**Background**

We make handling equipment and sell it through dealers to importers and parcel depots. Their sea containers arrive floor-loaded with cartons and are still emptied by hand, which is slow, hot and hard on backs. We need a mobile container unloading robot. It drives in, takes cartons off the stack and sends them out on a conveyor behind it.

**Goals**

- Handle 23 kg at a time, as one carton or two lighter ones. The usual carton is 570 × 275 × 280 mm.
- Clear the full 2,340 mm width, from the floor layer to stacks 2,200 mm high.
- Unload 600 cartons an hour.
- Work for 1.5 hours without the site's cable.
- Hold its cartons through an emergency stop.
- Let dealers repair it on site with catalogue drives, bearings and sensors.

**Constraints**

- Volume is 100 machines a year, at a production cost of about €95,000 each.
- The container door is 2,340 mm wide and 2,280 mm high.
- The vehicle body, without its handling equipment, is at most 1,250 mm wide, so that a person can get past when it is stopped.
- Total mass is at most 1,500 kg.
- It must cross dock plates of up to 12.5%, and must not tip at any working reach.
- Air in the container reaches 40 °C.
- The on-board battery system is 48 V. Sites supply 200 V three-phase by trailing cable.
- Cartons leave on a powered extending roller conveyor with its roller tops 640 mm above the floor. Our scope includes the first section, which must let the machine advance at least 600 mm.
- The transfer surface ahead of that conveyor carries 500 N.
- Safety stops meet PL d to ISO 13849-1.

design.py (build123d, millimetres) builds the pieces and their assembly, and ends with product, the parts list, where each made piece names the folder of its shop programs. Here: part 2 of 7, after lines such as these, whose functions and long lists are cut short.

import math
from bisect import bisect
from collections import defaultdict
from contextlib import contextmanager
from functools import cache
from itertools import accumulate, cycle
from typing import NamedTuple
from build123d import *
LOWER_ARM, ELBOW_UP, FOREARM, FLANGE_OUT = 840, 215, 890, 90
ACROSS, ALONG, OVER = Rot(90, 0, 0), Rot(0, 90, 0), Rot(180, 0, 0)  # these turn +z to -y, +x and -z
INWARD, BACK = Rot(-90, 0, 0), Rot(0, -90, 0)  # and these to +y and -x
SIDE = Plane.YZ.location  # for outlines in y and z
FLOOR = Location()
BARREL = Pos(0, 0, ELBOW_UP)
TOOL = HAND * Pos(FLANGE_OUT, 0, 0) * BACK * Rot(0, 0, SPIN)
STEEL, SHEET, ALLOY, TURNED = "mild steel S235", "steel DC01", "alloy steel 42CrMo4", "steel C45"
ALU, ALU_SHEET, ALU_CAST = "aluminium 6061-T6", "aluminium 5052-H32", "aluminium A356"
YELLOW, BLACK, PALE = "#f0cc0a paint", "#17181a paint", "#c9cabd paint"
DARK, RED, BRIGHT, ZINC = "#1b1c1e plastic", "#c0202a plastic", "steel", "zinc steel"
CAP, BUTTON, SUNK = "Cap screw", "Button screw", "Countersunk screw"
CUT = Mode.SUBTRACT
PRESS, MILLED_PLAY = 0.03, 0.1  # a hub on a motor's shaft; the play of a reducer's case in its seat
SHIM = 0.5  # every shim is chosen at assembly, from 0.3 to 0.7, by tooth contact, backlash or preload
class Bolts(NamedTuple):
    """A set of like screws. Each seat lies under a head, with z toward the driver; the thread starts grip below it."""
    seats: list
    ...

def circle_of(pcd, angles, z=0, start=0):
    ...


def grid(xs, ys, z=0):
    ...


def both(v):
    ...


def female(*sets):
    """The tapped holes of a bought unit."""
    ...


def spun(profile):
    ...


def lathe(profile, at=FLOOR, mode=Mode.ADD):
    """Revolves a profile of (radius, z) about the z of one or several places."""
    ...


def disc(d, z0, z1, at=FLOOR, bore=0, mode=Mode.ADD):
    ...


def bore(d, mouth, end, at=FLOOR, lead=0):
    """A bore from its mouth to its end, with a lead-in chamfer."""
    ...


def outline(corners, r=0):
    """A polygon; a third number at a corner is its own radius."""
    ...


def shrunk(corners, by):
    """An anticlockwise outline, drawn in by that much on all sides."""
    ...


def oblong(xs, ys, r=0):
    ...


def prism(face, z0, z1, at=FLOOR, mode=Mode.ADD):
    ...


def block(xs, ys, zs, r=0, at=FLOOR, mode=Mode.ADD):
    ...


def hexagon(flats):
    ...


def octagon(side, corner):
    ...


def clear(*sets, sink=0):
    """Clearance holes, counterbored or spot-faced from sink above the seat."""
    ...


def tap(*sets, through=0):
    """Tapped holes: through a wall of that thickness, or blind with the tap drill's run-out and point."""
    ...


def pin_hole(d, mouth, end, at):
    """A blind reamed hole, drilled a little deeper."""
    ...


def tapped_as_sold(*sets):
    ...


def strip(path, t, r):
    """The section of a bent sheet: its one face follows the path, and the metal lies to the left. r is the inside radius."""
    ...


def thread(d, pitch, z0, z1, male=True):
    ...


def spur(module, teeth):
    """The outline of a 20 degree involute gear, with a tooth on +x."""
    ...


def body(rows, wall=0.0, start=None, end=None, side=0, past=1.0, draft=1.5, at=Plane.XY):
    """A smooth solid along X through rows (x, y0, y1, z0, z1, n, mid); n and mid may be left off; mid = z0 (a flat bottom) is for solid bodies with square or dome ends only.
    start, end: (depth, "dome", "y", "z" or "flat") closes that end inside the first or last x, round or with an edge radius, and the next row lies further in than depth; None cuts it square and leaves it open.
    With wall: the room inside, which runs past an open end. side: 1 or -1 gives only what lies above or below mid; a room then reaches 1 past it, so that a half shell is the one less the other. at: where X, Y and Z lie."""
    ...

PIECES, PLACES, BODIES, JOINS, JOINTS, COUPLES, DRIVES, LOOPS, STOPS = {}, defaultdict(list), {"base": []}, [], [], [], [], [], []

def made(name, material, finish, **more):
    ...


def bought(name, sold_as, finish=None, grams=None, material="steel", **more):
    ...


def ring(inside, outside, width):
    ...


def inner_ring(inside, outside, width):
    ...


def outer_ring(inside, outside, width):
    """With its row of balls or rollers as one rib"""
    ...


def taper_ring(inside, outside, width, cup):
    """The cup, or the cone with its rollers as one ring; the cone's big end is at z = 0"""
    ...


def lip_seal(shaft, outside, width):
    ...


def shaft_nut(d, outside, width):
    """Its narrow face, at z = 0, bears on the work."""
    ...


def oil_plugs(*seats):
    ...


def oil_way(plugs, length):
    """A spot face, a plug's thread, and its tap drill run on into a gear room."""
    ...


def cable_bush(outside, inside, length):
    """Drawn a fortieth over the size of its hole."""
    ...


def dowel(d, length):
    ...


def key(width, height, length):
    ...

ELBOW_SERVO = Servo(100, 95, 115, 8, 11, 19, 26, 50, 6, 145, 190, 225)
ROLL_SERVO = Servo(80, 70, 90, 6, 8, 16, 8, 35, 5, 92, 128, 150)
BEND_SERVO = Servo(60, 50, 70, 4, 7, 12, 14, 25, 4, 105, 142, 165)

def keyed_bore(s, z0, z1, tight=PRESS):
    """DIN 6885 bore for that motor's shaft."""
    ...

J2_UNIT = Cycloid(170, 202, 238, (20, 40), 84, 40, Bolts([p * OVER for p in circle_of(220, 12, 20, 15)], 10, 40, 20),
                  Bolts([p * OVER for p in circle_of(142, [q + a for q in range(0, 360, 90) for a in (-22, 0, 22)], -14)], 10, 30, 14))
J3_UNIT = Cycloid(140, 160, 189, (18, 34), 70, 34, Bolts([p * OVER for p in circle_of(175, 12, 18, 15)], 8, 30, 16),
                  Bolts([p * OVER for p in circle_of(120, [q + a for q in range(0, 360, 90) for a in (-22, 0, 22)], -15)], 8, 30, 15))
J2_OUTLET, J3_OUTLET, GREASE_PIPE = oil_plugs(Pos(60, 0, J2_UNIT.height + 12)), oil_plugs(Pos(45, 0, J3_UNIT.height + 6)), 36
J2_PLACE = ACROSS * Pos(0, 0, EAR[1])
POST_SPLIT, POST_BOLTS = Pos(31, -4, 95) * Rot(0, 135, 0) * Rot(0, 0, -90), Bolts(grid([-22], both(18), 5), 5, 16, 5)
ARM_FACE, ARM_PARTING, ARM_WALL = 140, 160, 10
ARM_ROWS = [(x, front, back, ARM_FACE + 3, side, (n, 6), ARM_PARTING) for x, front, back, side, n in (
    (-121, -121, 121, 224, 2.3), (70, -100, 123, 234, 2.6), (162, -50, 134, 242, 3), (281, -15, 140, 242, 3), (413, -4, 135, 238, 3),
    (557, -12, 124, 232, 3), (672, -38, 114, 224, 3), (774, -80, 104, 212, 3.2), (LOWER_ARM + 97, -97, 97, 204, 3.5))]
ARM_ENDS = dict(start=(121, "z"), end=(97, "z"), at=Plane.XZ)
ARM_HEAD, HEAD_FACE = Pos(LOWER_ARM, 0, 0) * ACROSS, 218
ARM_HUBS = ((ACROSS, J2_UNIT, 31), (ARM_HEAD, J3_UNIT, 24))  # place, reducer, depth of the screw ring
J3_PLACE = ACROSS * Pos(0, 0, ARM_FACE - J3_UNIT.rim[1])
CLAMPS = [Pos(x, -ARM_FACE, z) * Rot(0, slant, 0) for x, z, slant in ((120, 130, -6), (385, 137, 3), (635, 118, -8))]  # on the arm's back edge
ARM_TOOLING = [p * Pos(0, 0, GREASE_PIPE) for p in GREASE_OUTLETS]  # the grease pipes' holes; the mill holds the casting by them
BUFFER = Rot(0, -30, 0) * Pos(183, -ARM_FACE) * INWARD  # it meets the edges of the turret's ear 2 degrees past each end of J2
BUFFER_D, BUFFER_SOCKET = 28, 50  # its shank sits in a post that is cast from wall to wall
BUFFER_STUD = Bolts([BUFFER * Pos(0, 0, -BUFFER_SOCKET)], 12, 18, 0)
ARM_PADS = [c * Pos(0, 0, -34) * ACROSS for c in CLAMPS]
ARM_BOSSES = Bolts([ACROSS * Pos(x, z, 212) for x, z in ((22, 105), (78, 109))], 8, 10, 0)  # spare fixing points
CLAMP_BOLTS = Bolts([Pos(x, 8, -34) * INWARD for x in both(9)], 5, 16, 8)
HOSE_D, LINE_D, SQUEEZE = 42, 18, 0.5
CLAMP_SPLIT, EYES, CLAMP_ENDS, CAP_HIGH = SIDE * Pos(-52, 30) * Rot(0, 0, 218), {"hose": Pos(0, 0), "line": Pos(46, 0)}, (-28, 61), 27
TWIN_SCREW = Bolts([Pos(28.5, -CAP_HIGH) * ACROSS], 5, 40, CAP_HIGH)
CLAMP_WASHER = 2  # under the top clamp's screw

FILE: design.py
POST_SCREW = TWIN_SCREW._replace(length=60, grip=2 * CAP_HIGH).at(POST_SPLIT)


@cache
def lower_arm_skin():
    with BuildPart() as part:
        add(body(ARM_ROWS, **ARM_ENDS))
        for place, unit, _ in ARM_HUBS:
            lathe([(0, ARM_FACE), (unit.flange / 2 - 1, ARM_FACE), (unit.flange / 2 - 0.4, ARM_PARTING - 1), (0, ARM_PARTING - 1)], place)
        lathe([(0, 175), (90, 175), (82, HEAD_FACE - 4), (77, HEAD_FACE), (0, HEAD_FACE)], ARM_HEAD)
        lathe([(0, 0), (19, 0), (21, 12), (0, 12)], [*ARM_PADS, BUFFER * OVER])
        lathe([(0, 0), (8, 0), (10, -2), (12, -42), (0, -42)], ARM_BOSSES.seats)
    return part.part


@cache
def lower_arm_core():
    """The room inside, with its ways out through both reducer seats."""
    with BuildPart() as part:
        add(body(ARM_ROWS, ARM_WALL, **ARM_ENDS))
        for place, unit, depth in ARM_HUBS:
            disc(unit.flange + 4, ARM_FACE, ARM_FACE + depth, place, mode=CUT)
            r, top = unit.body / 2, ARM_FACE + unit.height - unit.rim[1]
            lathe([(0, ARM_FACE - 30), (r - 5, ARM_FACE - 30), (r - 3, ARM_FACE + depth - 3), (r + 2, ARM_FACE + depth + 1), (r + 2, top + 2), (r - 14, top + 8), (0, top + 8)], place)
        lathe([(0, 0), (21, 0), (18, 19), (0, 19)], ARM_PADS, CUT)
        lathe([(0, 0), (25, 0), (22, 100), (0, 100)], BUFFER * OVER, CUT)
        disc(18, -22, 0, ARM_BOSSES.seats, mode=CUT)
        lathe([(0, 180), (72, 180), (66, HEAD_FACE - ARM_WALL), (0, HEAD_FACE - ARM_WALL)], ARM_HEAD)
    return part.part


@made("Lower arm", ALU_CAST, YELLOW)
def make_lower_arm():
    with BuildPart() as part:
        add(lower_arm_skin())
        add(lower_arm_core(), mode=CUT)
        for place, unit, depth in ARM_HUBS:
            bore(unit.body + MILLED_PLAY, ARM_FACE, ARM_FACE + depth + 2, place, 0.8)
        bore(50, HEAD_FACE, HEAD_FACE - 14, ARM_HEAD)
        bore(8, 3, -14, ARM_TOOLING)
        bore(BUFFER_D + MILLED_PLAY, 0, -BUFFER_SOCKET, BUFFER, 0.8)
        tap(J2_UNIT.case_bolts.at(J2_PLACE), J3_UNIT.case_bolts.at(Pos(LOWER_ARM, 0, 0) * J3_PLACE), CLAMP_BOLTS.at(*CLAMPS), BUFFER_STUD, ARM_BOSSES)
    return part.part


@bought("Stop buffer", "hardened stop pin 28 x 94 with polyurethane sleeve at its tip and M12 stud", DARK, 430, threads=thread(12, 1.75, -BUFFER_SOCKET, -BUFFER_SOCKET - BUFFER_STUD.length))
def make_stop_buffer():
    r, foot, end = BUFFER_D / 2, -BUFFER_SOCKET, -BUFFER_SOCKET - BUFFER_STUD.length
    with BuildPart() as part:
        lathe([(0, end), (6, end), (6, foot), (r - 1, foot), (r, foot + 1), (r, 42), (r - 2, 44), (0, 44)])
        prism(hexagon(10), 36, 44, mode=CUT)
    return part.part


@bought("Core cap", "sealing cap NBR 50 x 8", "#8a7410 plastic", 18, "rubber NBR")
def make_core_cap():
    with BuildPart() as part:
        disc(50, -8, 0)
        bore(45, -8, -2)
    return part.part


@bought("Grease pipe", "lubrication extension M6 x 36, 8 across, with hexagon socket", ZINC, 11, threads=thread(6, 1, 0, -5) + thread(6, 1, GREASE_PIPE, GREASE_PIPE - 7, False))
def make_grease_pipe():
    with BuildPart() as part:
        lathe([(1.7, -5), (3, -5), (3, 0), (3.95, 0), (3.95, GREASE_PIPE), (3, GREASE_PIPE), (3, GREASE_PIPE - 7), (1.7, GREASE_PIPE - 7)])
        prism(hexagon(4), GREASE_PIPE - 12, GREASE_PIPE, mode=CUT)
    return part.part


def clamp_eyes(split):
    for eye, d in zip(EYES.values(), (HOSE_D, LINE_D)):
        bore(d - SQUEEZE, -16, 16, split * eye)


@made("Hose clamp", ALU, BLACK)
def make_hose_clamp():
    corner = lambda x, y, r=0: (*tuple((CLAMP_SPLIT * Pos(x, y)).position)[1:], r)
    with BuildPart() as part:
        prism(outline([(8, -44), (8, 30, 10), *(corner(x, 0) for x in CLAMP_ENDS), corner(CLAMP_ENDS[1], 13, 4), (-60, 4, 8), (0, 4, 5.5), (0, -44)]), -16, 16, SIDE)
        clamp_eyes(CLAMP_SPLIT)
        clear(CLAMP_BOLTS)
        tap(TWIN_SCREW.at(CLAMP_SPLIT), through=20)
    return part.part


@made("Clamp cap", ALU, BLACK)
def make_clamp_cap():
    x0, x1 = CLAMP_ENDS
    with BuildPart() as part:
        prism(outline([(x0, 0), (x1, 0), (x1, 13, 5), (40, CAP_HIGH, 8), (x0, CAP_HIGH, 18)]), -10, 10)
        clamp_eyes(FLOOR)
        clear(TWIN_SCREW.at(OVER))
    return part.part


@bought("Clamp washer", "penny washer 5.3 x 35 x 2", ZINC, 15)
def make_clamp_washer():
    return ring(5.3, 35, CLAMP_WASHER)


@made("Hose post", STEEL, BLACK)
def make_hose_post():
    flap = [tuple((POST_SPLIT * Pos(0, CAP_HIGH, along)).position)[::2] for along in (24, -14)]
    with BuildPart() as part:
        prism(strip([(-32, 0), (flap[0][0], 0), *flap], POST_BOLTS.grip, 6), -26, 40, ACROSS)
        clear(POST_BOLTS)
        tap(POST_SCREW, through=POST_BOLTS.grip)
    return part.part


@bought("Swing bush", "split rubber cable bush 66 x 52", "black rubber", 50, "rubber NBR")
def make_swing_bush():
    return cable_bush(66, SADDLE_D, 20)


@bought("Forearm bush", "split rubber cable bush 62 x 42", "black rubber", 35, "rubber NBR")
def make_forearm_bush():
    return cable_bush(PASSAGE + 5, HOSE_D, 16)


@bought("Line bush", "split rubber cable bush 25 x 18", "black rubber", 4, "rubber NBR")
def make_line_bush():
    return cable_bush(25, LINE_D, 12)


# ================================================================ elbow and roll axis, their inside
TUB_FLOOR = (82, ARM_FACE - J3_UNIT.rim[1])  # the motor's and the reducer's face
TUB_ROWS = [(x, low, high, -3, deep, n, -3) for x, low, high, deep, n in (
    (-87, -87, 85, 84, 5), (20, -87, 85, 84, 5), (95, -85, 84, 82, 4.5), (140, -79, 95, 78, 4), (195, -60, 152, 72, 3.5), (238, -34, 200, 68, 3.5), (258, -16, 220, 64, 3.5), (292, -1, 232, 61, 3.5))]
TUB_ROOM = [(x, low, high, 0, deep, n, 0) for x, low, high, deep, n in (
    (0, -70, 68, 72, 4.5), (50, -75, 73, 73, 4.5), (95, -74, 73, 72, 4.5), (140, -68, 78, 68, 4), (195, -47, 88, 58, 3), (236, -17, 90, 50, 2.8), (256, 12, 92, 45, 2.8), (271, 28, 92, 43, 2.8))]
# the barrel's flank sweeps down into the neck: x, the barrel's radius, and where the flank sinks into the tub's side
FLANK_ROWS = [(146, 99, 66, 30), (175, 100, 64, 32), (200, 100, 61, 42), (225, 99, 58, 60), (250, 92, 54, 84), (275, 83, 46, 112), (297, 75.5, 34, 146)]
BACK_FOOT = (78, 102)  # half width and height of the back plate's lower edge
BARREL_X, BARREL_R, ROLL_RATIO = (150, 297), 98, 72
ROLL_AXIS = BARREL * ALONG
ROLL_BEARING, ROLL_BEARINGS = (75, 105, 20), (228, 267)  # a tapered pair, back to back
ROLL_SEAT, ROLL_SEAL = ROLL_BEARING[1], (85, 110, 9)
ROLL_HUB, ROLL_TEETH, ROLL_HEAD = (191, ROLL_BEARINGS[0] - SHIM), (78, 58), (11, 9.5)  # the wheel's hub; pitch radii of wheel and pinion, at heel and toe
ROLL_PINION_X, ROLL_OFFSET, ROLL_TILT, ROLL_STAND, CAGE_T, CAGE_D = 194, 42, 20, 122, 20, 56
TAPER_BEARING, CAGE_RIB = (30, 47, 12), (-31, -28)
J3_MOTOR = Pos(0, -TUB_FLOOR[0], 0) * INWARD
J4_MOTOR = BARREL * Rot(ROLL_TILT, 0, 0) * Pos(ROLL_PINION_X, ROLL_OFFSET, -ROLL_STAND) * OVER * Rot(0, 0, 90)
CAGE_SEAT = J4_MOTOR * Pos(0, 0, -CAGE_T)
CAGE_BOLTS = ROLL_SERVO.bolts._replace(length=40, grip=ROLL_SERVO.flange + CAGE_T)
ELBOW_PLUGS = oil_plugs(Pos(-77, -98, 11.5) * BACK)  # grease in
ELBOW_SPARES = oil_plugs(*(Pos(-83, y, 0) * BACK for y in (-22, -62)))  # two fixing points in the tub's back, plugged
ROLL_PLUGS = oil_plugs(*circle_of(144, 2, 6))  # in the back plate: oil in at the top, out at the bottom
BACK_PLATE = BARREL * Pos(BARREL_X[0], 0, 0) * BACK
BACK_PLATE_BOLTS = Bolts(circle_of(182, 8, 6, 22.5), 5, 16, 6)
ELBOW_COVER_BOLTS = Bolts([Pos(x, 4, z) * INWARD for x, z in ((-78, 22), (20, 79), (20, -81), (95, -79.5))], 4, 12, 4)
ROLL_COVER_BOLTS = Bolts([Pos(x, 4, z) * INWARD for x, z in ((165, -67), (259, -2), (280, 80))], 4, 12, 4)
LINE_PORT = Pos(250, -51, 60) * ACROSS


def flank_section(x, r, deep, low):
    """Round over the roll axis and on the motor's side; on the arm's side it runs down into the neck."""
    spot = lambda y, z: Vector(x, y, z)
    rim = lambda angle: spot(r * math.cos(math.radians(angle)), ELBOW_UP + r * math.sin(math.radians(angle)))
    foot, keel = spot(-deep, low), spot(-6, min(low, ELBOW_UP - r) + 1)
    sweep = Edge.make_tangent_arc(rim(180), (0, 0, -1), foot)
    far = Edge.make_spline([rim(a) for a in range(-90, 91, 15)], parameters=list(range(13)))
    near = Edge.make_spline([*(rim(a) for a in range(90, 180, 15)), *(sweep @ t for t in (0, 0.18, 0.38, 0.58, 0.79, 1))], parameters=list(range(12)))
    return Wire([far, near, Edge.make_line(foot, keel), Edge.make_line(keel, rim(-90))])


@cache
def elbow_skin():
    back = BARREL_X[0]
    with BuildPart() as head:
        add(Solid.make_loft([flank_section(*row) for row in FLANK_ROWS]))
        block((back - 5, 180), (-12, 0), (90, 124))
        prism(outline([(100, -120), (back - 0.8, -120), (back - 3.2, 0), (back - 0.8, 120), (100, 120)]), 0, 330, mode=CUT)  # draft on its back
    with BuildPart() as part:
        add(body(TUB_ROWS, start=(86, "z"), end=(20, "dome"), side=1, at=Plane.XZ))
        block((-100, 300), (0, 10), (-100, 300), mode=CUT)
        lathe([(0, 30), (83, 30), (81.2, TUB_FLOOR[1] + 1), (78, TUB_FLOOR[1] + 4), (0, TUB_FLOOR[1] + 4)], ACROSS)
        add(head.part)
        loft([INWARD * Pos(0, 0, y) * oblong((152 + draft, 240 - draft), (-top, -z), 5) for y, draft, z, top in ((0, 0, 94, 236), (122, 2.2, 138.4, 152))])  # the roll motor's boss
    return part.part


@cache
def elbow_pocket():
    """The tub for the elbow's motor and the cables."""
    with BuildPart() as part:
        add(body([(*row[:3], -30, *row[4:]) for row in TUB_ROOM], end=(8, "flat"), at=Plane.XZ.offset(-2)))
        lathe([(0, -30), (74, -30), (75, 0), (73, TUB_FLOOR[0] - 3), (0, TUB_FLOOR[0] - 3)], ACROSS)
    return part.part


@cache
def elbow_core():
    return ROLL_AXIS * spun([(0, 85), (82, 115), (82, 218), (76, 224), (45, 225), (45, 325), (0, 340)])


@made("Elbow housing", ALU_CAST, YELLOW)
def make_elbow_housing():
    with BuildPart() as part:
        add(elbow_skin())
        add([elbow_core(), elbow_pocket()], mode=CUT)
        block((BARREL_X[0] - 20, BARREL_X[0]), both(110), (BACK_FOOT[1] - 2, 330), mode=CUT)
        bore(168, BARREL_X[0], BARREL_X[0] + 6, ROLL_AXIS, 0.8)
        bore(ROLL_SEAT, 220, ROLL_BEARINGS[0] + ROLL_BEARING[2], ROLL_AXIS)
        bore(97, 220, BARREL_X[1], ROLL_AXIS)
        bore(ROLL_SEAT, BARREL_X[1], ROLL_BEARINGS[1], ROLL_AXIS)
        bore(ROLL_SEAL[1], BARREL_X[1], BARREL_X[1] - ROLL_SEAL[2], ROLL_AXIS, 0.8)
        bore(J3_UNIT.carrier, 4, 0, J3_PLACE, 0.8)
        bore(142, 4, 0, J3_MOTOR)
        bore(ELBOW_SERVO.pilot, 0, -30, J3_MOTOR)
        block((-60, 44), both(60), (0, 16), at=CAGE_SEAT, mode=CUT)
        bore(CAGE_D, 0, -24, CAGE_SEAT, 0.5)
        bore(40, 0, -54, CAGE_SEAT)
        bore(25, 20, -22, LINE_PORT)
        clear(J3_UNIT.carrier_bolts.at(J3_PLACE), sink=10)
        tap(ELBOW_SERVO.bolts.at(J3_MOTOR), through=TUB_FLOOR[1] - TUB_FLOOR[0])
        tap(CAGE_BOLTS.at(J4_MOTOR), BACK_PLATE_BOLTS.at(BACK_PLATE), ELBOW_COVER_BOLTS, ROLL_COVER_BOLTS)
        oil_way(ELBOW_PLUGS, 40)
        oil_way(ELBOW_SPARES, 14)
    return part.part


ELBOW_COVER = [(-76, -77, 72), (119, -73, 6), (119, 76, 6), (-76, 74, 68)]
ROLL_COVER = [(120, -74, 6), (234, -40, 30), (275, 42, 40), (275, 176, 20), (146, 176, 18), (144, 90, 12), (120, 77, 6)]


@made("Elbow motor cover", "ASA", YELLOW)
def make_elbow_motor_cover():
    narrowed = lambda y: [(x + 0.1 * y * (x < 0), z - math.copysign(0.07 * y, z), r - 0.15 * y * (x < 0)) for x, z, r in ELBOW_COVER]
    with BuildPart() as part:
        loft([ACROSS * Pos(0, 0, -y) * shrunk(narrowed(y), by) for y, by in ((0, 0), (120, 4), (142, 10), (152, 19))], ruled=True)
        disc(18, -4, 0, ELBOW_COVER_BOLTS.seats)
        loft([ACROSS * Pos(0, 0, -y) * shrunk(narrowed(y), by) for y, by in ((0, 3), (119, 7), (140, 13), (149, 21))], ruled=True, mode=CUT)
        clear(ELBOW_COVER_BOLTS)
    return part.part


@made("Roll motor cover", "ASA", DARK)
def make_roll_motor_cover():
    with BuildPart() as part:
        for wall, mode in ((0, Mode.ADD), (3, CUT)):
            hood = Solid.make_loft([(ACROSS * Pos(0, 0, -y) * shrunk(ROLL_COVER, by + wall)).outer_wire() for y, by in ((0, 0), (158 - wall / 2, 2), (172 - wall, 14))], True)
            add(hood.split(Plane((0, 172 - wall, 70), z_dir=(0, 1, 0.4)), Keep.BOTTOM), mode=mode)
            if not wall:
                disc(18, -4, 0, ROLL_COVER_BOLTS.seats)
        prism(outline([(-1, 91), (72, 117), (88, 160), (95, 166), (95, 180), (-1, 180)]), 110, 280, SIDE, CUT)
        block((140, 242), (0, 106), (130, 180), mode=CUT)
        block((130, BARREL_X[0] + 1), (0, 100), (BACK_FOOT[1] - 1, 180), mode=CUT)
        clear(ROLL_COVER_BOLTS)
    return part.part


@made("Back plate", ALU, BLACK)
def make_back_plate():
    r, (half, low) = BARREL_R - 1, BACK_FOOT
    with BuildSketch() as shield:
        with BuildLine():
            ThreePointArc((0, -r), (r, 0), (0, r))
            for side in both(1):
                TangentArc((0, side * r), (low - ELBOW_UP, side * half), tangent=(-1, 0))
            Line((low - ELBOW_UP, -half), (low - ELBOW_UP, half))
        make_face()
        fillet(shield.vertices().group_by(Axis.X)[0], 10)
    with BuildPart() as part:
        prism(shield.face(), 0, 6)
        lathe([(0, -4), (83.96, -4), (83.96, 6), (56, 6), (56, 10), (0, 10)])
        bore(85, -4, 5)
        bore(74, 5, 10)
        clear(BACK_PLATE_BOLTS)
        tap(ROLL_PLUGS, through=10)
    return part.part


FORE_X, PASSAGE = (312, 683), 57
SPINDLE_BOLTS = Bolts([p * OVER for p in circle_of(118, 12, 305, 15)], 6, 20, 7)
SPINDLE_KEY, SPINDLE_THREAD = (12, 8, 32), (176, 189)
SPINDLE_SHOULDER = ROLL_BEARINGS[1] + ROLL_BEARING[2]
SPINDLE_LANDS = ((70, 139, SPINDLE_THREAD[0]), (75.02, ROLL_BEARINGS[0], SPINDLE_SHOULDER), (85, SPINDLE_SHOULDER, BARREL_X[1] + 1), (79.96, FORE_X[0], FORE_X[0] + 3))  # rear seal, bearings, front seal, spigot: diameter and ends
SPINDLE_KEYS = [p * ALONG for p in circle_of(65, 2, 210)]


def spindle_profile(stock=0):
    r, (t0, t1), face, (rear, seat, front, spigot) = PASSAGE / 2, SPINDLE_THREAD, FORE_X[0], (d / 2 + stock for d, _, _ in SPINDLE_LANDS)
    tail, (_, shoulder, collar) = SPINDLE_LANDS[0][1], SPINDLE_LANDS[2]
    return [(r + 4, tail), (34, tail), (rear, tail + 2 + 2 * stock), (rear, t0), (36, t0), (37.5, t0 + 1.5), (37.5, t1), (36, t1), (36, t1 + 4), (37.5, t1 + 4), (37.5, ROLL_BEARINGS[0]), (seat, ROLL_BEARINGS[0] + 0.5), (seat, shoulder),
            (41.5, shoulder), (front, shoulder + 1 + stock), (front, collar), (74, collar), (74, face), (spigot, face), (spigot, face + 2.5 - stock), (39.5, face + 3), (r + 2, face + 3), (r, face + 1), (r, tail + 14), (r + 2, tail + 3)]


@made("Roll spindle", ALLOY, "blackened steel", threads=thread(75, 2, *SPINDLE_THREAD))
def make_roll_spindle():
    with BuildPart() as part:
        lathe(spindle_profile())
        block(both(SPINDLE_KEY[2] / 2), both(SPINDLE_KEY[0] / 2), (0, 6), SPINDLE_KEY[0] / 2, SPINDLE_KEYS, CUT)
        clear(SPINDLE_BOLTS, sink=7)
    return part.part


@bought("Spindle key", "parallel key DIN 6885 A 12x8x32", BRIGHT, 22)
def make_spindle_key():
    return key(*SPINDLE_KEY)


@bought("Spindle nut", "self-locking shaft nut M75x2, 98 x 13, with locking screw", BRIGHT, 290, threads=thread(75, 2, 0, 13, False))
def make_spindle_nut():
    return shaft_nut(75, 98, 13)


@bought("Roll bearing outer", "tapered roller bearing 32915, 75 x 105 x 20", BRIGHT, 190)
def make_roll_bearing_outer():
    return taper_ring(*ROLL_BEARING, cup=True)


@bought("Roll bearing inner", "tapered roller bearing 32915, 75 x 105 x 20", BRIGHT, 330)
def make_roll_bearing_inner():
    return taper_ring(*ROLL_BEARING, cup=False)


@bought("Roll spacer", "bearing spacer 75.2 x 84 x 19, ground to the pair's preload", BRIGHT, 165)
def make_roll_spacer():
    return ring(75.2, 84, ROLL_BEARINGS[1] - ROLL_BEARINGS[0] - ROLL_BEARING[2])


@bought("Shim 75", "shim ring 75 x 85 x 0.5", BRIGHT, 5)
def make_shim_75():
    return ring(75.1, 85, SHIM)


@bought("Roll front seal", "radial lip seal NBR 85 x 110 x 9", "black rubber", 45, "rubber NBR")
def make_roll_front_seal():
    return lip_seal(*ROLL_SEAL)


@bought("Roll rear seal", "radial lip seal NBR 70 x 85 x 8", "black rubber", 28, "rubber NBR")
def make_roll_rear_seal():
    return lip_seal(70, 85, 8)


def cage_profile(rim):
    pilot, seat, r = ROLL_SERVO.pilot / 2, TAPER_BEARING[1] / 2, CAGE_D / 2 - 0.02
    low, high = CAGE_RIB[0] - TAPER_BEARING[2], CAGE_RIB[1] + TAPER_BEARING[2]
    return [(pilot + 0.5, 0), (rim, 0), (rim, -CAGE_T), (r, -CAGE_T), (r, low + 0.5), (r - 0.5, low), (seat + 0.5, low), (seat, low + 0.5), (seat, CAGE_RIB[0]),
            (21, CAGE_RIB[0]), (21, CAGE_RIB[1]), (seat, CAGE_RIB[1]), (seat, high), (29, high), (29, -4), (pilot, -4), (pilot, -0.5)]


@made("Pinion cage", ALU, "aluminium")
def make_pinion_cage():
    """Carries the roll pinion in its own two tapered bearings, so that the motor's shaft gives torque only."""
    with BuildPart() as part:
        lathe(cage_profile(ROLL_SERVO.side))
        prism(octagon(ROLL_SERVO.side, 5), -60, 0, mode=Mode.INTERSECT)
        clear(CAGE_BOLTS)
    return part.part


@bought("Taper bearing outer", "tapered roller bearing 32906, 30 x 47 x 12", BRIGHT, 28)
def make_taper_bearing_outer():
    return taper_ring(*TAPER_BEARING, cup=True)


@bought("Taper bearing inner", "tapered roller bearing 32906, 30 x 47 x 12", BRIGHT, 44)
def make_taper_bearing_inner():
    return taper_ring(*TAPER_BEARING, cup=False)


@bought("Cage spacer", "bearing spacer 30.1 x 35 x 3, ground to the pair's preload", BRIGHT, 6)
def make_cage_spacer():
    return ring(30.1, 35, CAGE_RIB[1] - CAGE_RIB[0])


@bought("Shim 30", "shim ring 30 x 35 x 0.5", BRIGHT, 1)
def make_shim_30():
    return ring(30.1, 35, SHIM)


@bought("Cage nut", "self-locking shaft nut M30x1.5, 45 x 7", BRIGHT, 40, threads=thread(30, 1.5, 0, 7, False))
def make_cage_nut():
    return shaft_nut(30, 45, 7)


# a hypoid pinion has one start and is drawn over the tips of its teeth, and its wheel to the roots of its own
ADDENDUM, DEDENDUM = 1, 1.25  # modules
ROLL_SET = "hypoid reducer gear set 72:1, wheel 156, offset 42, carburised and lapped"


def mesh_ends(teeth, offset):
    """How far heel and toe of a hypoid pinion lie before the wheel's axis."""
    return [math.sqrt(r ** 2 - offset ** 2) for r in teeth]


def over_pitch(teeth, heads, ratio, modules):
    """How far from a pinion's axis its tips, or the wheel's roots, lie at heel and toe."""
    return [head + modules * 2 * r / ratio for r, head in zip(teeth, heads)]


@bought("Roll wheel", ROLL_SET, BRIGHT, 1950)
def make_roll_wheel():
    (x0, x1), (heel, toe) = ROLL_HUB, [(r, ROLL_PINION_X + head) for r, head in zip(ROLL_TEETH, over_pitch(ROLL_TEETH, ROLL_HEAD, ROLL_RATIO, DEDENDUM))]
    with BuildPart() as part:
        lathe([(37.5, x0), (46, x0), (46, 207), (55, 207), toe, heel, (heel[0], 216), (46, 222), (46, x1), (37.5, x1)])
        block(both(40.8), both(SPINDLE_KEY[0] / 2), ROLL_HUB, mode=CUT)
    return part.part


@bought("Roll pinion", ROLL_SET, BRIGHT, 270, threads=thread(30, 1.5, -8.5, -17))
def make_roll_pinion():
    heel, toe = [(head, z - ROLL_STAND) for head, z in zip(over_pitch(ROLL_TEETH, ROLL_HEAD, ROLL_RATIO, ADDENDUM), mesh_ends(ROLL_TEETH, ROLL_OFFSET))]
    shoulder = CAGE_RIB[0] - TAPER_BEARING[2] - SHIM
    with BuildPart() as part:
        lathe([(0, -8.5), (15, -8.5), (15, shoulder), (17.5, shoulder), (17.5, -46), (12, -50), heel, toe, (0, toe[1])])
        keyed_bore(ROLL_SERVO, -ROLL_SERVO.reach - 1.5, -8.5, -0.02)  # a sliding fit, so that the motor draws out
    return part.part


# ================================================================ forearm
COVER_FACE, ROOT_X, FORE_WALL, COVER_WALL = 35, 334, 8, 4
FORE_ROWS = [(x, -half, half, -left, 76, (3.5, 3), COVER_FACE + 3) for x, half, left in ((FORE_X[0], 78, 72), (350, 78, 71), (420, 77, 60), (540, 75.5, 54), (FORE_X[1], 74, 52))]
COVER_ROWS = [(x, -half, half, 0, side, n, COVER_FACE - 4) for x, half, side, n in ((ROOT_X + 1, 78, 78, 3.5), (346, 78, 81, 3.5), (368, 78, 102, 4), (392, 77.5, 113, 4.5), (420, 77, 118, 5), (500, 76, 120, 5), (FORE_X[1] - 1, 74, 125, 5.5))]
COVER_BOLTS = Bolts([Pos(x, -COVER_FACE - 6, side * z) * ACROSS for x, z in ((350, 73), (445, 71.5), (560, 70.5), (671, 69.5)) for side in both(1)], 4, 16, 6)
COVER_NOTCHES = [s * Rot(0, 0, 180 * (s.position.Z < 0)) for s in COVER_BOLTS.seats]
COVER_WINDOW = [(-20, 61.5), (-106, 61.5), (-120.5, 46), (-120.5, -46), (-106, -61.5), (-20, -61.5)]  # for the wrist's motors
PLATE_X = (FORE_X[1] - FOREARM, FORE_X[1] - FOREARM + 12)  # the wrist's motor plate, from the wrist centre
SCOOP_X, FOREARM_BUSH = -150, Pos(ROOT_X - 9, 0, 0) * ALONG

WRIST_BOLTS = Bolts([Pos(SCOOP_X, y, side * z) * ALONG for y, z in ((-20, 48), (22, 34)) for side in both(1)], 8, 70, SCOOP_X - PLATE_X[0])
WRIST_DOWELS = [Pos(PLATE_X[0] - 9, 2, z) * ALONG for z in both(45)]


@cache
def forearm_room():
    with BuildPart() as room:
        add(body(FORE_ROWS, FORE_WALL, side=-1, at=Plane.XZ))
        for x0, x1 in ((FORE_X[0] - 5, ROOT_X), (FORE_X[1] + 5, FORE_X[1] - 22)):
            prism(outline([(x0, -40), (x1, -40), (x1 + math.copysign(3, x1 - x0), 80), (x0, 80)]), -90, 90, mode=CUT)
        lathe([(0, -10), (7, -10), (10, -100), (0, -100)], COVER_BOLTS.seats, CUT)
    return room.part


def forearm_skin(stock=0):
    with BuildPart() as part:
        add(body(FORE_ROWS, at=Plane.XZ))
        prism(outline([(ROOT_X, -COVER_FACE - stock), (ROOT_X - 1.5, -90), (700, -90), (700, -COVER_FACE - stock)]), -90, 90, mode=CUT)
    return part.part


@made("Forearm", ALU_CAST, YELLOW)
def make_forearm():
    centre = Pos(FOREARM, 0, 0)
    with BuildPart() as part:
        add(forearm_skin())
        add(forearm_room(), mode=CUT)
        bore(80, FORE_X[0], FORE_X[0] + 4, ALONG, 0.5)
        bore(PASSAGE + 5, FORE_X[0], ROOT_X + 6, ALONG)
        bore(PASSAGE, FORE_X[1], FORE_X[1] - 28, ALONG)
        tap(SPINDLE_BOLTS.at(ALONG), WRIST_BOLTS.at(centre), COVER_BOLTS)
        pin_hole(6, 9, -1, [centre * d for d in WRIST_DOWELS])
    return part.part


@cache
def forearm_cover_room():
    with BuildPart() as room:
        add(body(COVER_ROWS, COVER_WALL, side=1, at=Plane.XZ))
        block((FORE_X[1] - 7, 700), (-130, 0), both(90), mode=CUT)
        block(both(8.5), (-8.5, 20), (-8, 80), 8, COVER_NOTCHES, CUT)
    return room.part


@cache
def forearm_cover_skin():
    (x0, *_), (x1, *_) = COVER_ROWS[0], COVER_ROWS[-1]
    with BuildPart() as notch:
        lathe([(0, 0), (4.2, 0), (5.8, 80), (0, 80)])
        prism(outline([(-4.2, 0), (4.2, 0), (5.8, 80), (-5.8, 80)]), -24, 0, ACROSS)
    with BuildPart() as part:
        add(body(COVER_ROWS, side=1, at=Plane.XZ))
        prism(outline([(x0 + 0.1, 3 - COVER_FACE), (x0 + 2.1, -130), (x1 - 2.1, -130), (x1 - 0.1, 3 - COVER_FACE)]), -90, 90, mode=Mode.INTERSECT)
        add([place * notch.part for place in COVER_NOTCHES], mode=CUT)
    return part.part


@made("Forearm cover", ALU_CAST, YELLOW)
def make_forearm_cover():
    with BuildPart() as part:
        add(forearm_cover_skin())
        add(forearm_cover_room(), mode=CUT)
        block(FORE_X, (-COVER_FACE, 0), both(90), mode=CUT)
        prism(outline(COVER_WINDOW, 8), FORE_X[1] - 8, FORE_X[1], SIDE, CUT)
        clear(COVER_BOLTS)
    return part.part


# ================================================================ wrist, its inside
CHEEK, CHEEK_R, CHEEK_PARTING = (64, 118), 80, 75
BEND_Y, SPIN_Y = -98, -102  # the pinions' axes; the spin pinion lies further out, so that its head passes over the bend wheel's teeth
NEEDLE, PINION_WAY = (20, 26, 12), 22  # the heads, 19.1 and 17.5 over their tips, go in through the needle bearing and this bore and slot
WRIST_MODULE, WRIST_TEETH, WRIST_FACE, BEND_RATIO, SPIN_RATIO = 1, (26, 37), 12, 60, 50
WRIST_CENTRES, MOTOR_Z = WRIST_MODULE * sum(WRIST_TEETH) / 2, 30.5
BEND_OFFSET, SPIN_OFFSET, GEAR_PLAY = MOTOR_Z, -16, 0.01
# each pinion shaft's place on the housing's rear face: z toward the motors, x toward its own motor
BEND_SHAFT = Pos(PLATE_X[1], BEND_Y, BEND_OFFSET) * BACK * Rot(0, 0, 90)
SPIN_SHAFT = Pos(PLATE_X[1], SPIN_Y, SPIN_OFFSET) * BACK * Rot(0, 0, 90 + (SPIN_SLANT := math.degrees(math.asin((MOTOR_Z + SPIN_OFFSET) / WRIST_CENTRES))))
J5_MOTOR = BEND_SHAFT * Pos(WRIST_CENTRES, 0, 12)
J6_MOTOR = SPIN_SHAFT * Pos(WRIST_CENTRES, 0, 12) * Rot(0, 0, -SPIN_SLANT)
SHAFT_NEEDLE, SLEEVE_SEAT, GEAR_FLOOR = -126, 43, -20  # the needle bearings stand at the gear room's wall
PINION_BEARING = (17, 40, 12)  # a 40 degree pair, back to back, takes each hypoid pinion's thrust both ways
PINION_SEAT, SHAFT_BEARING = PINION_BEARING[1], GEAR_FLOOR - 2 * PINION_BEARING[2]
PLATE_BOLTS = Bolts([Pos(PLATE_X[0], y, z) * BACK for y, z in ((-110, -42), (-115, 8), (-102.5, 56))], 5, 25, 12)  # one on each side of each thrust sleeve
CAP_BOLTS = Bolts(circle_of(148, 8, CHEEK[1] + 4, 0), 4, 12, 4, BUTTON)
CAP_PLUGS = oil_plugs(*circle_of(112, (90, 270), CHEEK[1] + 4))  # oil in and out
CAP_FLOOR = CHEEK[1] - 1
NOSE_LUG, NOSE_STEPS = (-11, 3), (93.5, 97)  # the cap's lug, which carries the spin pinion's nose
NOSE_BEARING = Pos(NOSE_LUG[0], SPIN_OFFSET, -SPIN_Y) * ALONG
NECK_ROWS = [(x, -half, half, -left, right, (5, 4), CHEEK_PARTING) for x, half, left, right in ((PLATE_X[1], 66, 50, 128), (-160, 63, 48, 126), (-115, 61, 46, 122), (-75, 63, 44, 120), (-35, 68, 42, 116))]
BEND_RING, BEND_SEAT, SEAL_LAND = (69, 77), 136, 63
NIP = 0.1  # cap and hub stand off their faces by this much, so that their screws clamp the bend bearing's rings


@cache
def wrist_housing_casting():
    with BuildPart() as part:
        add(body(NECK_ROWS, at=Plane.XZ))
        prism(outline([(SCOOP_X + 1, 70), (SCOOP_X + 4, -CHEEK[0], 22), (0, -CHEEK[0]), (0, 70)]), -90, 90, mode=CUT)
        lathe([(0, CHEEK[0]), (CHEEK_R - 3, CHEEK[0]), (CHEEK_R + 0.5, CHEEK[0] + 4), (CHEEK_R + 1, CHEEK_PARTING), (CHEEK_R, CHEEK[1] + 3), (0, CHEEK[1] + 3)], ACROSS)
        loft([ACROSS * Pos(0, 0, y) * oblong((SCOOP_X + 4.5 + draft, -88 - draft), both(44 - draft), 14) for y, draft in ((40, 0), (CHEEK_PARTING - 1, 3))], mode=CUT)
        lathe([(0, CHEEK[0]), (63, CHEEK[0]), (62.5, CHEEK_PARTING), (64, 130), (0, 130)], ACROSS, CUT)
    return part.part


@made("Wrist housing", ALU_CAST, BLACK)
def make_wrist_housing():
    shafts = [BEND_SHAFT, SPIN_SHAFT]
    with BuildPart() as part:
        add(wrist_housing_casting())
        bore(2 * CHEEK_R + 4, 130, CHEEK[1], ACROSS)
        bore(BEND_SEAT, CHEEK[1], BEND_RING[0], ACROSS, 0.8)
        bore(133, CHEEK[1], CHEEK[0], ACROSS)
        block((SCOOP_X, SCOOP_X + 20), (-30, 70), both(90), mode=CUT)
        bore(PASSAGE, PLATE_X[1], SCOOP_X + 6, ALONG)
        bore(SLEEVE_SEAT, 0, GEAR_FLOOR, shafts)
        bore(34, 0, GEAR_FLOOR, [s * Pos(WRIST_CENTRES, 0) for s in shafts])
        bore(PINION_SEAT, GEAR_FLOOR, SHAFT_BEARING, shafts)
        bore(NEEDLE[1], GEAR_FLOOR, SHAFT_NEEDLE, shafts)
        bore(NEEDLE[1] - 0.5, GEAR_FLOOR, SHAFT_NEEDLE - 1, shafts)
        bore(PINION_WAY, GEAR_FLOOR, -144, shafts)
        tap(CAP_BOLTS.at(ACROSS), PLATE_BOLTS)
        clear(WRIST_BOLTS)
        pin_hole(6, 21, 30, WRIST_DOWELS)
    return part.part


@made("Wrist motor plate", ALU, YELLOW)
def make_wrist_motor_plate():
    motors = [J5_MOTOR, J6_MOTOR]
    with BuildPart() as part:
        prism(outline([(-127, -73, 36), (52, -73, 58), (52, 73, 58), (-127, 73, 36)]), *PLATE_X, SIDE)
        bore(PASSAGE, *PLATE_X, ALONG)
        bore(BEND_SERVO.pilot, 0, -12, motors, 0.5)
        tap(BEND_SERVO.bolts.at(*motors), through=12)
        clear(WRIST_BOLTS, PLATE_BOLTS)
        bore(6, 9, 21, WRIST_DOWELS)
    return part.part


@bought("Wrist dowel", "ISO2338 6x30")
def make_wrist_dowel():
    return dowel(6, 30)


def cap_profile(floor):
    face, end, r = CHEEK[1], BEND_RING[1], BEND_SEAT / 2 - 0.02
    return [(0, floor), (64.5, floor), (64.5, end), (r - 0.5, end), (r, end + 0.5), (r, face + NIP), (CHEEK_R, face + NIP), (CHEEK_R, face + 3), (CHEEK_R - 1, face + 4), (0, face + 4)]


@made("Wrist cap", ALU, BLACK)
def make_wrist_cap():
    """Its skirt clamps the bend bearing's outer ring, and has a slot for each pinion."""
    with BuildPart() as part:
        lathe(cap_profile(CAP_FLOOR))
        block((-CHEEK_R, 0), both(PINION_WAY / 2), (BEND_RING[1], CAP_FLOOR - 3), at=grid([0], (BEND_OFFSET, SPIN_OFFSET)), mode=CUT)
        for half, z in zip((6, 9), NOSE_STEPS):
            block(NOSE_LUG, both(half), (z, CAP_FLOOR), at=Pos(0, SPIN_OFFSET))
        bore(12, 0, NOSE_LUG[1] - NOSE_LUG[0], NOSE_BEARING)
        clear(CAP_BOLTS)
        tap(CAP_PLUGS, through=5)
    return part.part


def wrist_gear(teeth, tight=PRESS):
    with BuildPart() as part:
        prism(spur(WRIST_MODULE, teeth), 0, WRIST_FACE)
        bore(BEND_SERVO.shaft - tight, WRIST_FACE, 0, lead=0.4)
        keyed_bore(BEND_SERVO, 0, WRIST_FACE, tight)
    return part.part


@made("Wrist motor gear", ALLOY, BRIGHT)
def make_wrist_motor_gear():
    """Slides on to the key and is clamped by the shaft's end screw, so that no press loads the motor's bearings."""
    return wrist_gear(WRIST_TEETH[0], -GEAR_PLAY)


@bought("Gear washer", "wide washer DIN 9021 5.3 x 15 x 1.2", ZINC, 1.5)
def make_gear_washer():
    return ring(5.3, 15, 1.2)


@made("Wrist shaft gear", ALLOY, BRIGHT)
def make_wrist_shaft_gear():
    return wrist_gear(WRIST_TEETH[1])


BEND_SET = "hypoid reducer gear set 60:1, wheel 124, offset 30.5, pinion 19.1 over its tips on a keyed shaft with a 20 race"
SPIN_SET = "hypoid reducer gear set 50:1, wheel 72, offset 16, pinion 17.5 over its tips on a keyed shaft with a 20 race"
BEND_TEETH, SPIN_TEETH, BEND_HEAD, SPIN_HEAD = (62, 48), (36, 25), (7.5, 7.1), (7.3, 6.7)  # pitch radii of the wheels and the pinions, at heel and toe
HUB_FACE, WEB_T, DRIVE_HEX = 83, 2.5, 26
CROSS_BEARINGS = (36, 66)  # a tapered pair, face to face, one on each side of the mitre gear
SPIN_HUB = (CROSS_BEARINGS[1] + TAPER_BEARING[2] + SHIM, 86.5)
CROSS_JOURNAL, HEX_FOOT = TAPER_BEARING[0] + 0.02, SPIN_HUB[0] - 0.2
HUB_BOLTS = Bolts(circle_of(109, 16, HUB_FACE - 4.2), 4, 10, HUB_FACE - 4.2 - BEND_RING[1])
WHEEL_BOLTS = Bolts(circle_of(84, 12, HUB_FACE + SHIM + WEB_T), 5, 10, SHIM + WEB_T, BUTTON)
SHAFT_END_SCREW = Bolts([Pos(0, 0, SPIN_HUB[1] + 2)], 8, 16, 2.5, BUTTON)
PINION_THREAD = thread(17, 1, -14.2, GEAR_FLOOR - 1)


def root_cone(teeth, heads, ratio, y):
    return [(r, -y - root) for r, root in zip(teeth, over_pitch(teeth, heads, ratio, DEDENDUM))]


def pinion_head(teeth, heads, ratio, offset):
    return [(tip, PLATE_X[1] + x) for tip, x in zip(over_pitch(teeth, heads, ratio, ADDENDUM), mesh_ends(teeth, offset))]


def pinion_shaft(tip):
    """Keyed end, thread, bearing seat, body and needle race."""
    shoulder, race = SHAFT_BEARING - SHIM, NEEDLE[0] / 2
    with BuildPart() as part:
        lathe([(0, -2), (5.5, -2), (6, -2.5), (6, -14.2), (8.5, -14.2), (8.5, shoulder), (10.5, shoulder), (10.5, SHAFT_NEEDLE + 18), (race, SHAFT_NEEDLE + 14), (race, SHAFT_NEEDLE - 2), *tip, (0, tip[-1][1])])
        block((0, 7.6), both(1.99), (-13, -3))
    return part.part


@bought("Bend pinion", BEND_SET, BRIGHT, 330, threads=PINION_THREAD)
def make_bend_pinion():
    return pinion_shaft(pinion_head(BEND_TEETH, BEND_HEAD, BEND_RATIO, BEND_OFFSET))


@bought("Spin pinion", SPIN_SET, BRIGHT, 340, threads=PINION_THREAD)
def make_spin_pinion():
    """Its neck passes over the bend wheel, and its nose runs in the cap's lug."""
    heel, toe = pinion_head(SPIN_TEETH, SPIN_HEAD, SPIN_RATIO, SPIN_OFFSET)
    return pinion_shaft([(6, SHAFT_NEEDLE - 6), (6, heel[1] + 3), heel, toe, (6, toe[1] - 2), (6, toe[1] - 5), (4, toe[1] - 7), (4, PLATE_X[1] + 0.5), (3.5, PLATE_X[1])])


@bought("Bend wheel", BEND_SET, BRIGHT, 330)
def make_bend_wheel():
    (heel, toe), z = root_cone(BEND_TEETH, BEND_HEAD, BEND_RATIO, BEND_Y), HUB_FACE + SHIM
    with BuildPart() as part:
        lathe([(37, z), (heel[0], z), heel, toe, (toe[0], z + WEB_T), (37, z + WEB_T)])
        clear(WHEEL_BOLTS)
    return part.part


@made("Bend shim", "stainless steel 304", "stainless steel")
def make_bend_shim():
    with BuildPart() as part:
        disc(2 * BEND_TEETH[0] - 1, HUB_FACE, HUB_FACE + SHIM, bore=74)
        clear(WHEEL_BOLTS)
    return part.part


@bought("Spin wheel", SPIN_SET, BRIGHT, 220)
def make_spin_wheel():
    (heel, toe), (z0, z1) = root_cone(SPIN_TEETH, SPIN_HEAD, SPIN_RATIO, SPIN_Y), SPIN_HUB
    with BuildPart() as part:
        lathe([(0, z0), (19.5, z0), (19.5, z0 + 3), (heel[0], z0 + 3), heel, toe, (toe[0], z1), (0, z1)])
        prism(hexagon(DRIVE_HEX), z0, z1, mode=CUT)
    return part.part


@bought("End washer", "hardened shaft end washer 8.4 x 35 x 2", "blackened steel", 14)
def make_end_washer():
    return ring(8.4, 35, 2)


@made("Thrust sleeve", TURNED, BRIGHT)
def make_thrust_sleeve():
    """Stands between a pinion's bearings and the motor plate, and is cut away for the mesh. It is faced to the measured stack, so that the plate nips the outer rings."""
    r, z = SLEEVE_SEAT / 2 + 0.025, GEAR_FLOOR
    with BuildPart() as part:
        lathe([(15.5, z), (PINION_SEAT / 2 - 0.5, z), (r, z + 1), (r, 0), (20, 0), (20, z + 3), (15.5, z + 3)])
        block((16, 25), both(20), (z + 3.5, 0), mode=CUT)
    return part.part


@bought("Pinion nut", "self-locking shaft nut M17x1, 28 x 5", BRIGHT, 12, threads=thread(17, 1, 0, 5, False))
def make_pinion_nut():
    return shaft_nut(17, 28, 5)


@bought("Shim 17", "shim ring 17 x 21 x 0.5", BRIGHT, 0.5)
def make_shim_17():
    return ring(17.1, 21, SHIM)


@bought("Shim 47", "shim ring 42 x 47 x 0.5", BRIGHT, 1)
def make_shim_47():
    return ring(42, 46.9, SHIM)


THRUST_BEARING = "angular contact ball bearing 7203 B, 17 x 40 x 12, 40 degrees, matched for light preload"


@bought("Pinion bearing outer", THRUST_BEARING, BRIGHT, 45)
def make_pinion_bearing_outer():
    return outer_ring(*PINION_BEARING)


@bought("Pinion bearing inner", THRUST_BEARING, BRIGHT, 20)
def make_pinion_bearing_inner():
    return inner_ring(*PINION_BEARING)


@bought("Bend bearing outer", "crossed roller bearing RA12008, 120 x 136 x 8", BRIGHT, 110)
def make_bend_bearing_outer():
    return outer_ring(120, 136, 8)


@bought("Bend bearing inner", "crossed roller bearing RA12008, 120 x 136 x 8", BRIGHT, 80)
def make_bend_bearing_inner():
    return inner_ring(120, 136, 8)


@bought("Seal sleeve", "seal wear sleeve 120 x 125 x 6, hardened and plunge ground", BRIGHT, 45)
def make_seal_sleeve():
    return ring(120, 125, BEND_RING[0] - SEAL_LAND)


@bought("Bend seal", "radial lip seal NBR 125 x 133 x 4", "black rubber", 12, "rubber NBR")
def make_bend_seal():
    return lip_seal(125, 133, 4)


@bought("Flange seal", "radial lip seal NBR 55 x 63 x 5", "black rubber", 7, "rubber NBR")
def make_flange_seal():
    return lip_seal(55, 63, 5)


@bought("Needle bush", "drawn cup needle bearing HK2012, 20 x 26 x 12", BRIGHT, 14)
def make_needle_bush():
    return ring(NEEDLE[0] + 0.04, NEEDLE[1] + 0.04, NEEDLE[2])


@bought("Nose bush", "drawn cup needle bearing HK0810, 8 x 12 x 10", BRIGHT, 3)
def make_nose_bush():
    return ring(8.04, 12.04, 10)


@made("Bend hub", TURNED, BRIGHT)
def make_bend_hub():
    """Its spigot centres it in the wrist body, and its rim centres the bend wheel."""
    top, low, seat, rim = BEND_RING[1], CROSS_BEARINGS[1], TAPER_BEARING[1] / 2, BEND_TEETH[0] + 0.01
    with BuildPart() as part:
        lathe([(seat + 0.4, low), (28, low), (28, top - 3), (48.5, top - 3), (48.98, top - 2.5), (48.98, top), (62.5, top), (64, top + 1.5), (64, HUB_FACE + 3), (rim + 0.4, HUB_FACE + 3), (rim, HUB_FACE + 2.6), (rim, HUB_FACE),
               (37, HUB_FACE), (37, HUB_FACE - 2), (21, HUB_FACE - 2), (21, SPIN_HUB[0]), (seat, SPIN_HUB[0]), (seat, low + 0.4)])
        clear(HUB_BOLTS, sink=5)
        tap(WHEEL_BOLTS, through=9)
    return part.part


MITRE_TEETH, MITRE_R, MITRE_BACK = 46, 46, 60
MITRE_WEB, MITRE_SPIGOT, BOSS_TOP = 11, 54.96, 47
MITRE_BOLTS = Bolts([p * OVER for p in circle_of(65, 8, MITRE_BACK - MITRE_WEB)], 5, 18, MITRE_WEB)
FLANGE_BOLTS = Bolts(circle_of(65, 8, MITRE_BACK + 22), 5, 14, 7)  # these and the gear's share the inner ring's eight through threads, one from each side
SPIN_RING_BOLTS = Bolts(circle_of(105, 8, MITRE_BACK + 9, 22.5), 5, 18, 9)
TOOL_BOLTS = Bolts(circle_of(88, 8, FLANGE_OUT + 17, 22.5), 6, 25, 17)
LINER_SEAT, LINER_EAR = 28.5, 4
LINER_BOLTS = Bolts([Pos(LINER_SEAT - LINER_EAR, 51.5, z) * BACK for z in both(8)], 4, 12, LINER_EAR, BUTTON)
TOOL_PIN = Pos(44, 0, FLANGE_OUT - 6)
OUTPUT_SEAL, OUTPUT_SEAL_FACE = (100, 115, 9), 86.5  # runs on the tool flange's rim
SPIN_BEARING = "sealed crossed roller bearing RU85, 55 x 120 x 15"


def cross_profile(stock=0):
    z, r, lead, end, (low, high) = MITRE_BACK, CROSS_JOURNAL / 2 + stock, 0.5 + stock, SPIN_HUB[1] - 0.5, CROSS_BEARINGS
    spigot = MITRE_SPIGOT / 2 + stock
    return [(0, low), (r - lead, low), (r, low + lead), (r, low + TAPER_BEARING[2]), (17.5, low + TAPER_BEARING[2]), (17.5, z - 3), (spigot - lead, z - 3), (spigot, z - 3 + lead), (spigot, z),
            (38, z), (38, z + 5), (17.5, z + 5), (17.5, high), (r, high), (r, end - lead), (r - lead, end), (0, end)]


@made("Cross shaft", ALLOY, BRIGHT)
def make_cross_shaft():
    with BuildPart() as part:
        lathe(cross_profile())
        block((DRIVE_HEX / 2, 20), both(8), (HEX_FOOT, SPIN_HUB[1]), at=circle_of(0, 6, start=30), mode=CUT)
        tap(MITRE_BOLTS, through=5)
        tap(SHAFT_END_SCREW)
    return part.part


@bought("Mitre gear", "mitre ring gear module 2, 46 teeth, carburised and ground", BRIGHT, 300)
def make_mitre_gear():
    """The apex of its pitch cone is the origin."""
    inner, root = 0.85, 2.5 * math.sqrt(0.5)
    flank = [(-3.2, 2.2), (0, 1.45), (1, 1.05), (2, 0.6)]  # height over the pitch cone, half thickness
    corners = [Vector(MITRE_R + h * math.sqrt(0.5), side * w, MITRE_R - h * math.sqrt(0.5)) for side in both(1) for h, w in flank[::side]]
    with BuildPart() as part:
        lathe([(27.5, MITRE_BACK), (38, MITRE_BACK), (38, 54), (MITRE_R - root, MITRE_R + root), (inner * (MITRE_R - root), inner * (MITRE_R + root)), (37.1, 41.1), (37.1, MITRE_BACK - MITRE_WEB), (27.5, MITRE_BACK - MITRE_WEB)])
        tooth = Solid.make_loft([Wire.make_polygon([c * f for c in corners]) for f in (0.998, inner + 0.002)], True)
        add([p * tooth for p in circle_of(0, MITRE_TEETH)])
        clear(MITRE_BOLTS)
    return part.part


@cache
def wrist_body_casting():
    with BuildPart() as drafted:
        prism(outline([(-70, 29.5), (0, 27.5), (70, 29.5), (70, 90), (-70, 90)]), -70, 70, SIDE)
    with BuildPart() as part:
        for place, barrel in ((ALONG * Rot(0, 0, 90), [(53, 26), (62, 35), (62, MITRE_BACK + 3), (0, MITRE_BACK + 3)]),
                              (ACROSS, [(53, 26), (62.5, 35.5), (62.5, SEAL_LAND), (60, SEAL_LAND), (60, BEND_RING[1] - NIP), (0, BEND_RING[1] - NIP)])):
            add(place * (spun([(0, 26), *barrel]) & drafted.part))
    return part.part


@made("Wrist body", ALU_CAST, BLACK)
def make_wrist_body():
    floor = CROSS_BEARINGS[0] - SHIM
    with BuildPart() as part:
        add(wrist_body_casting())
        bore(120, MITRE_BACK + 3, MITRE_BACK, ALONG)
        bore(97, MITRE_BACK, 35, ALONG)
        bore(63, 35, 27, ALONG)
        bore(98, BEND_RING[1] - NIP, floor, ACROSS, 0.5)
        disc(55, floor, BOSS_TOP, ACROSS)
        bore(TAPER_BEARING[1], BOSS_TOP, floor, ACROSS, 0.5)
        block((20, LINER_SEAT), (20, 70), (-16, 24), mode=CUT)
        tap(SPIN_RING_BOLTS.at(ALONG), HUB_BOLTS.at(ACROSS), LINER_BOLTS)
    return part.part


@bought("Spin bearing outer", SPIN_BEARING, "blackened steel", 600)
def make_spin_bearing_outer():
    z = MITRE_BACK
    with BuildPart() as part:
        lathe([(44, z), (60, z), (60, z + 15), (44, z + 15), (44, z + 10.5), (47, z + 7.5), (44, z + 4.5)])
        clear(SPIN_RING_BOLTS, sink=6)
    return part.part


SPIN_RING_THREADS = FLANGE_BOLTS._replace(length=FLANGE_BOLTS.grip + 14)


@bought("Spin bearing inner", SPIN_BEARING, BRIGHT, 400, threads=female(SPIN_RING_THREADS))
def make_spin_bearing_inner():
    z = MITRE_BACK
    with BuildPart() as part:
        lathe([(27.5, z), (43, z), (43, z + 3.6), (46.9, z + 7.5), (43, z + 11.4), (43, z + 15), (27.5, z + 15)])
        tapped_as_sold(SPIN_RING_THREADS)
    return part.part


@made("Tool flange", TURNED, "blackened steel")
def make_tool_flange():
    """Hollow-wrist flange: 100 across, 50 bore, eight M6 on 88 and a 6 pin hole, all blind, since oil stands behind it."""
    z, rim = MITRE_BACK + 15, OUTPUT_SEAL[0] / 2
    with BuildPart() as part:
        lathe([(25, 30), (26, 29), (27, 29), (27.48, 30), (27.48, z), (41, z), (41, z + 1), (rim, z + 1), (rim, FLANGE_OUT - 2), (rim - 1, FLANGE_OUT), (26, FLANGE_OUT), (25, FLANGE_OUT - 1)])
        clear(FLANGE_BOLTS, sink=8)
        tap(TOOL_BOLTS)
        pin_hole(6, 6, -1, TOOL_PIN)
    return part.part


@made("Seal carrier", TURNED, "blackened steel")
def make_seal_carrier():
    """Pressed over the spin bearing's outer ring, it holds the seal that shuts the wrist's oil in at the tool flange."""
    face, skirt, seat, floor, end = MITRE_BACK + 15, 59.965, OUTPUT_SEAL[1] / 2, OUTPUT_SEAL_FACE - OUTPUT_SEAL[2], OUTPUT_SEAL_FACE + 0.5
    with BuildPart() as part:
        lathe([(skirt + 0.5, face - 11.5), (62, face - 11.5), (62, end - 1), (61, end), (seat + 0.5, end), (seat, end - 0.5), (seat, floor), (54, floor), (54, face), (skirt, face), (skirt, face - 11)])
    return part.part


@bought("Output seal", "radial lip seal NBR 100 x 115 x 9", "black rubber", 40, "rubber NBR")
def make_output_seal():
    return lip_seal(*OUTPUT_SEAL)


@bought("Tool pin", "ISO2338 6x12")
def make_tool_pin():
    return dowel(6, 12)


FLANGE = TOOL * OVER * Pos(0, 0, -FLANGE_OUT)


def geared(follows, drive, ratio, between, unit=True):
    COUPLES.append({"follows": follows, "drive": drive, "ratio": ratio, "between": between, **({"unit": True} if unit else {})})


def driven(joint, motor, rated, peak, speed):
    """Rated at the motor's torque through the gearing, less 15% in a cycloidal reducer and 30% in a hypoid train."""
    DRIVES.append({"joint": joint, "by": motor[:2], "rated": rated, "peak": peak, "speed": speed, "brake": True})
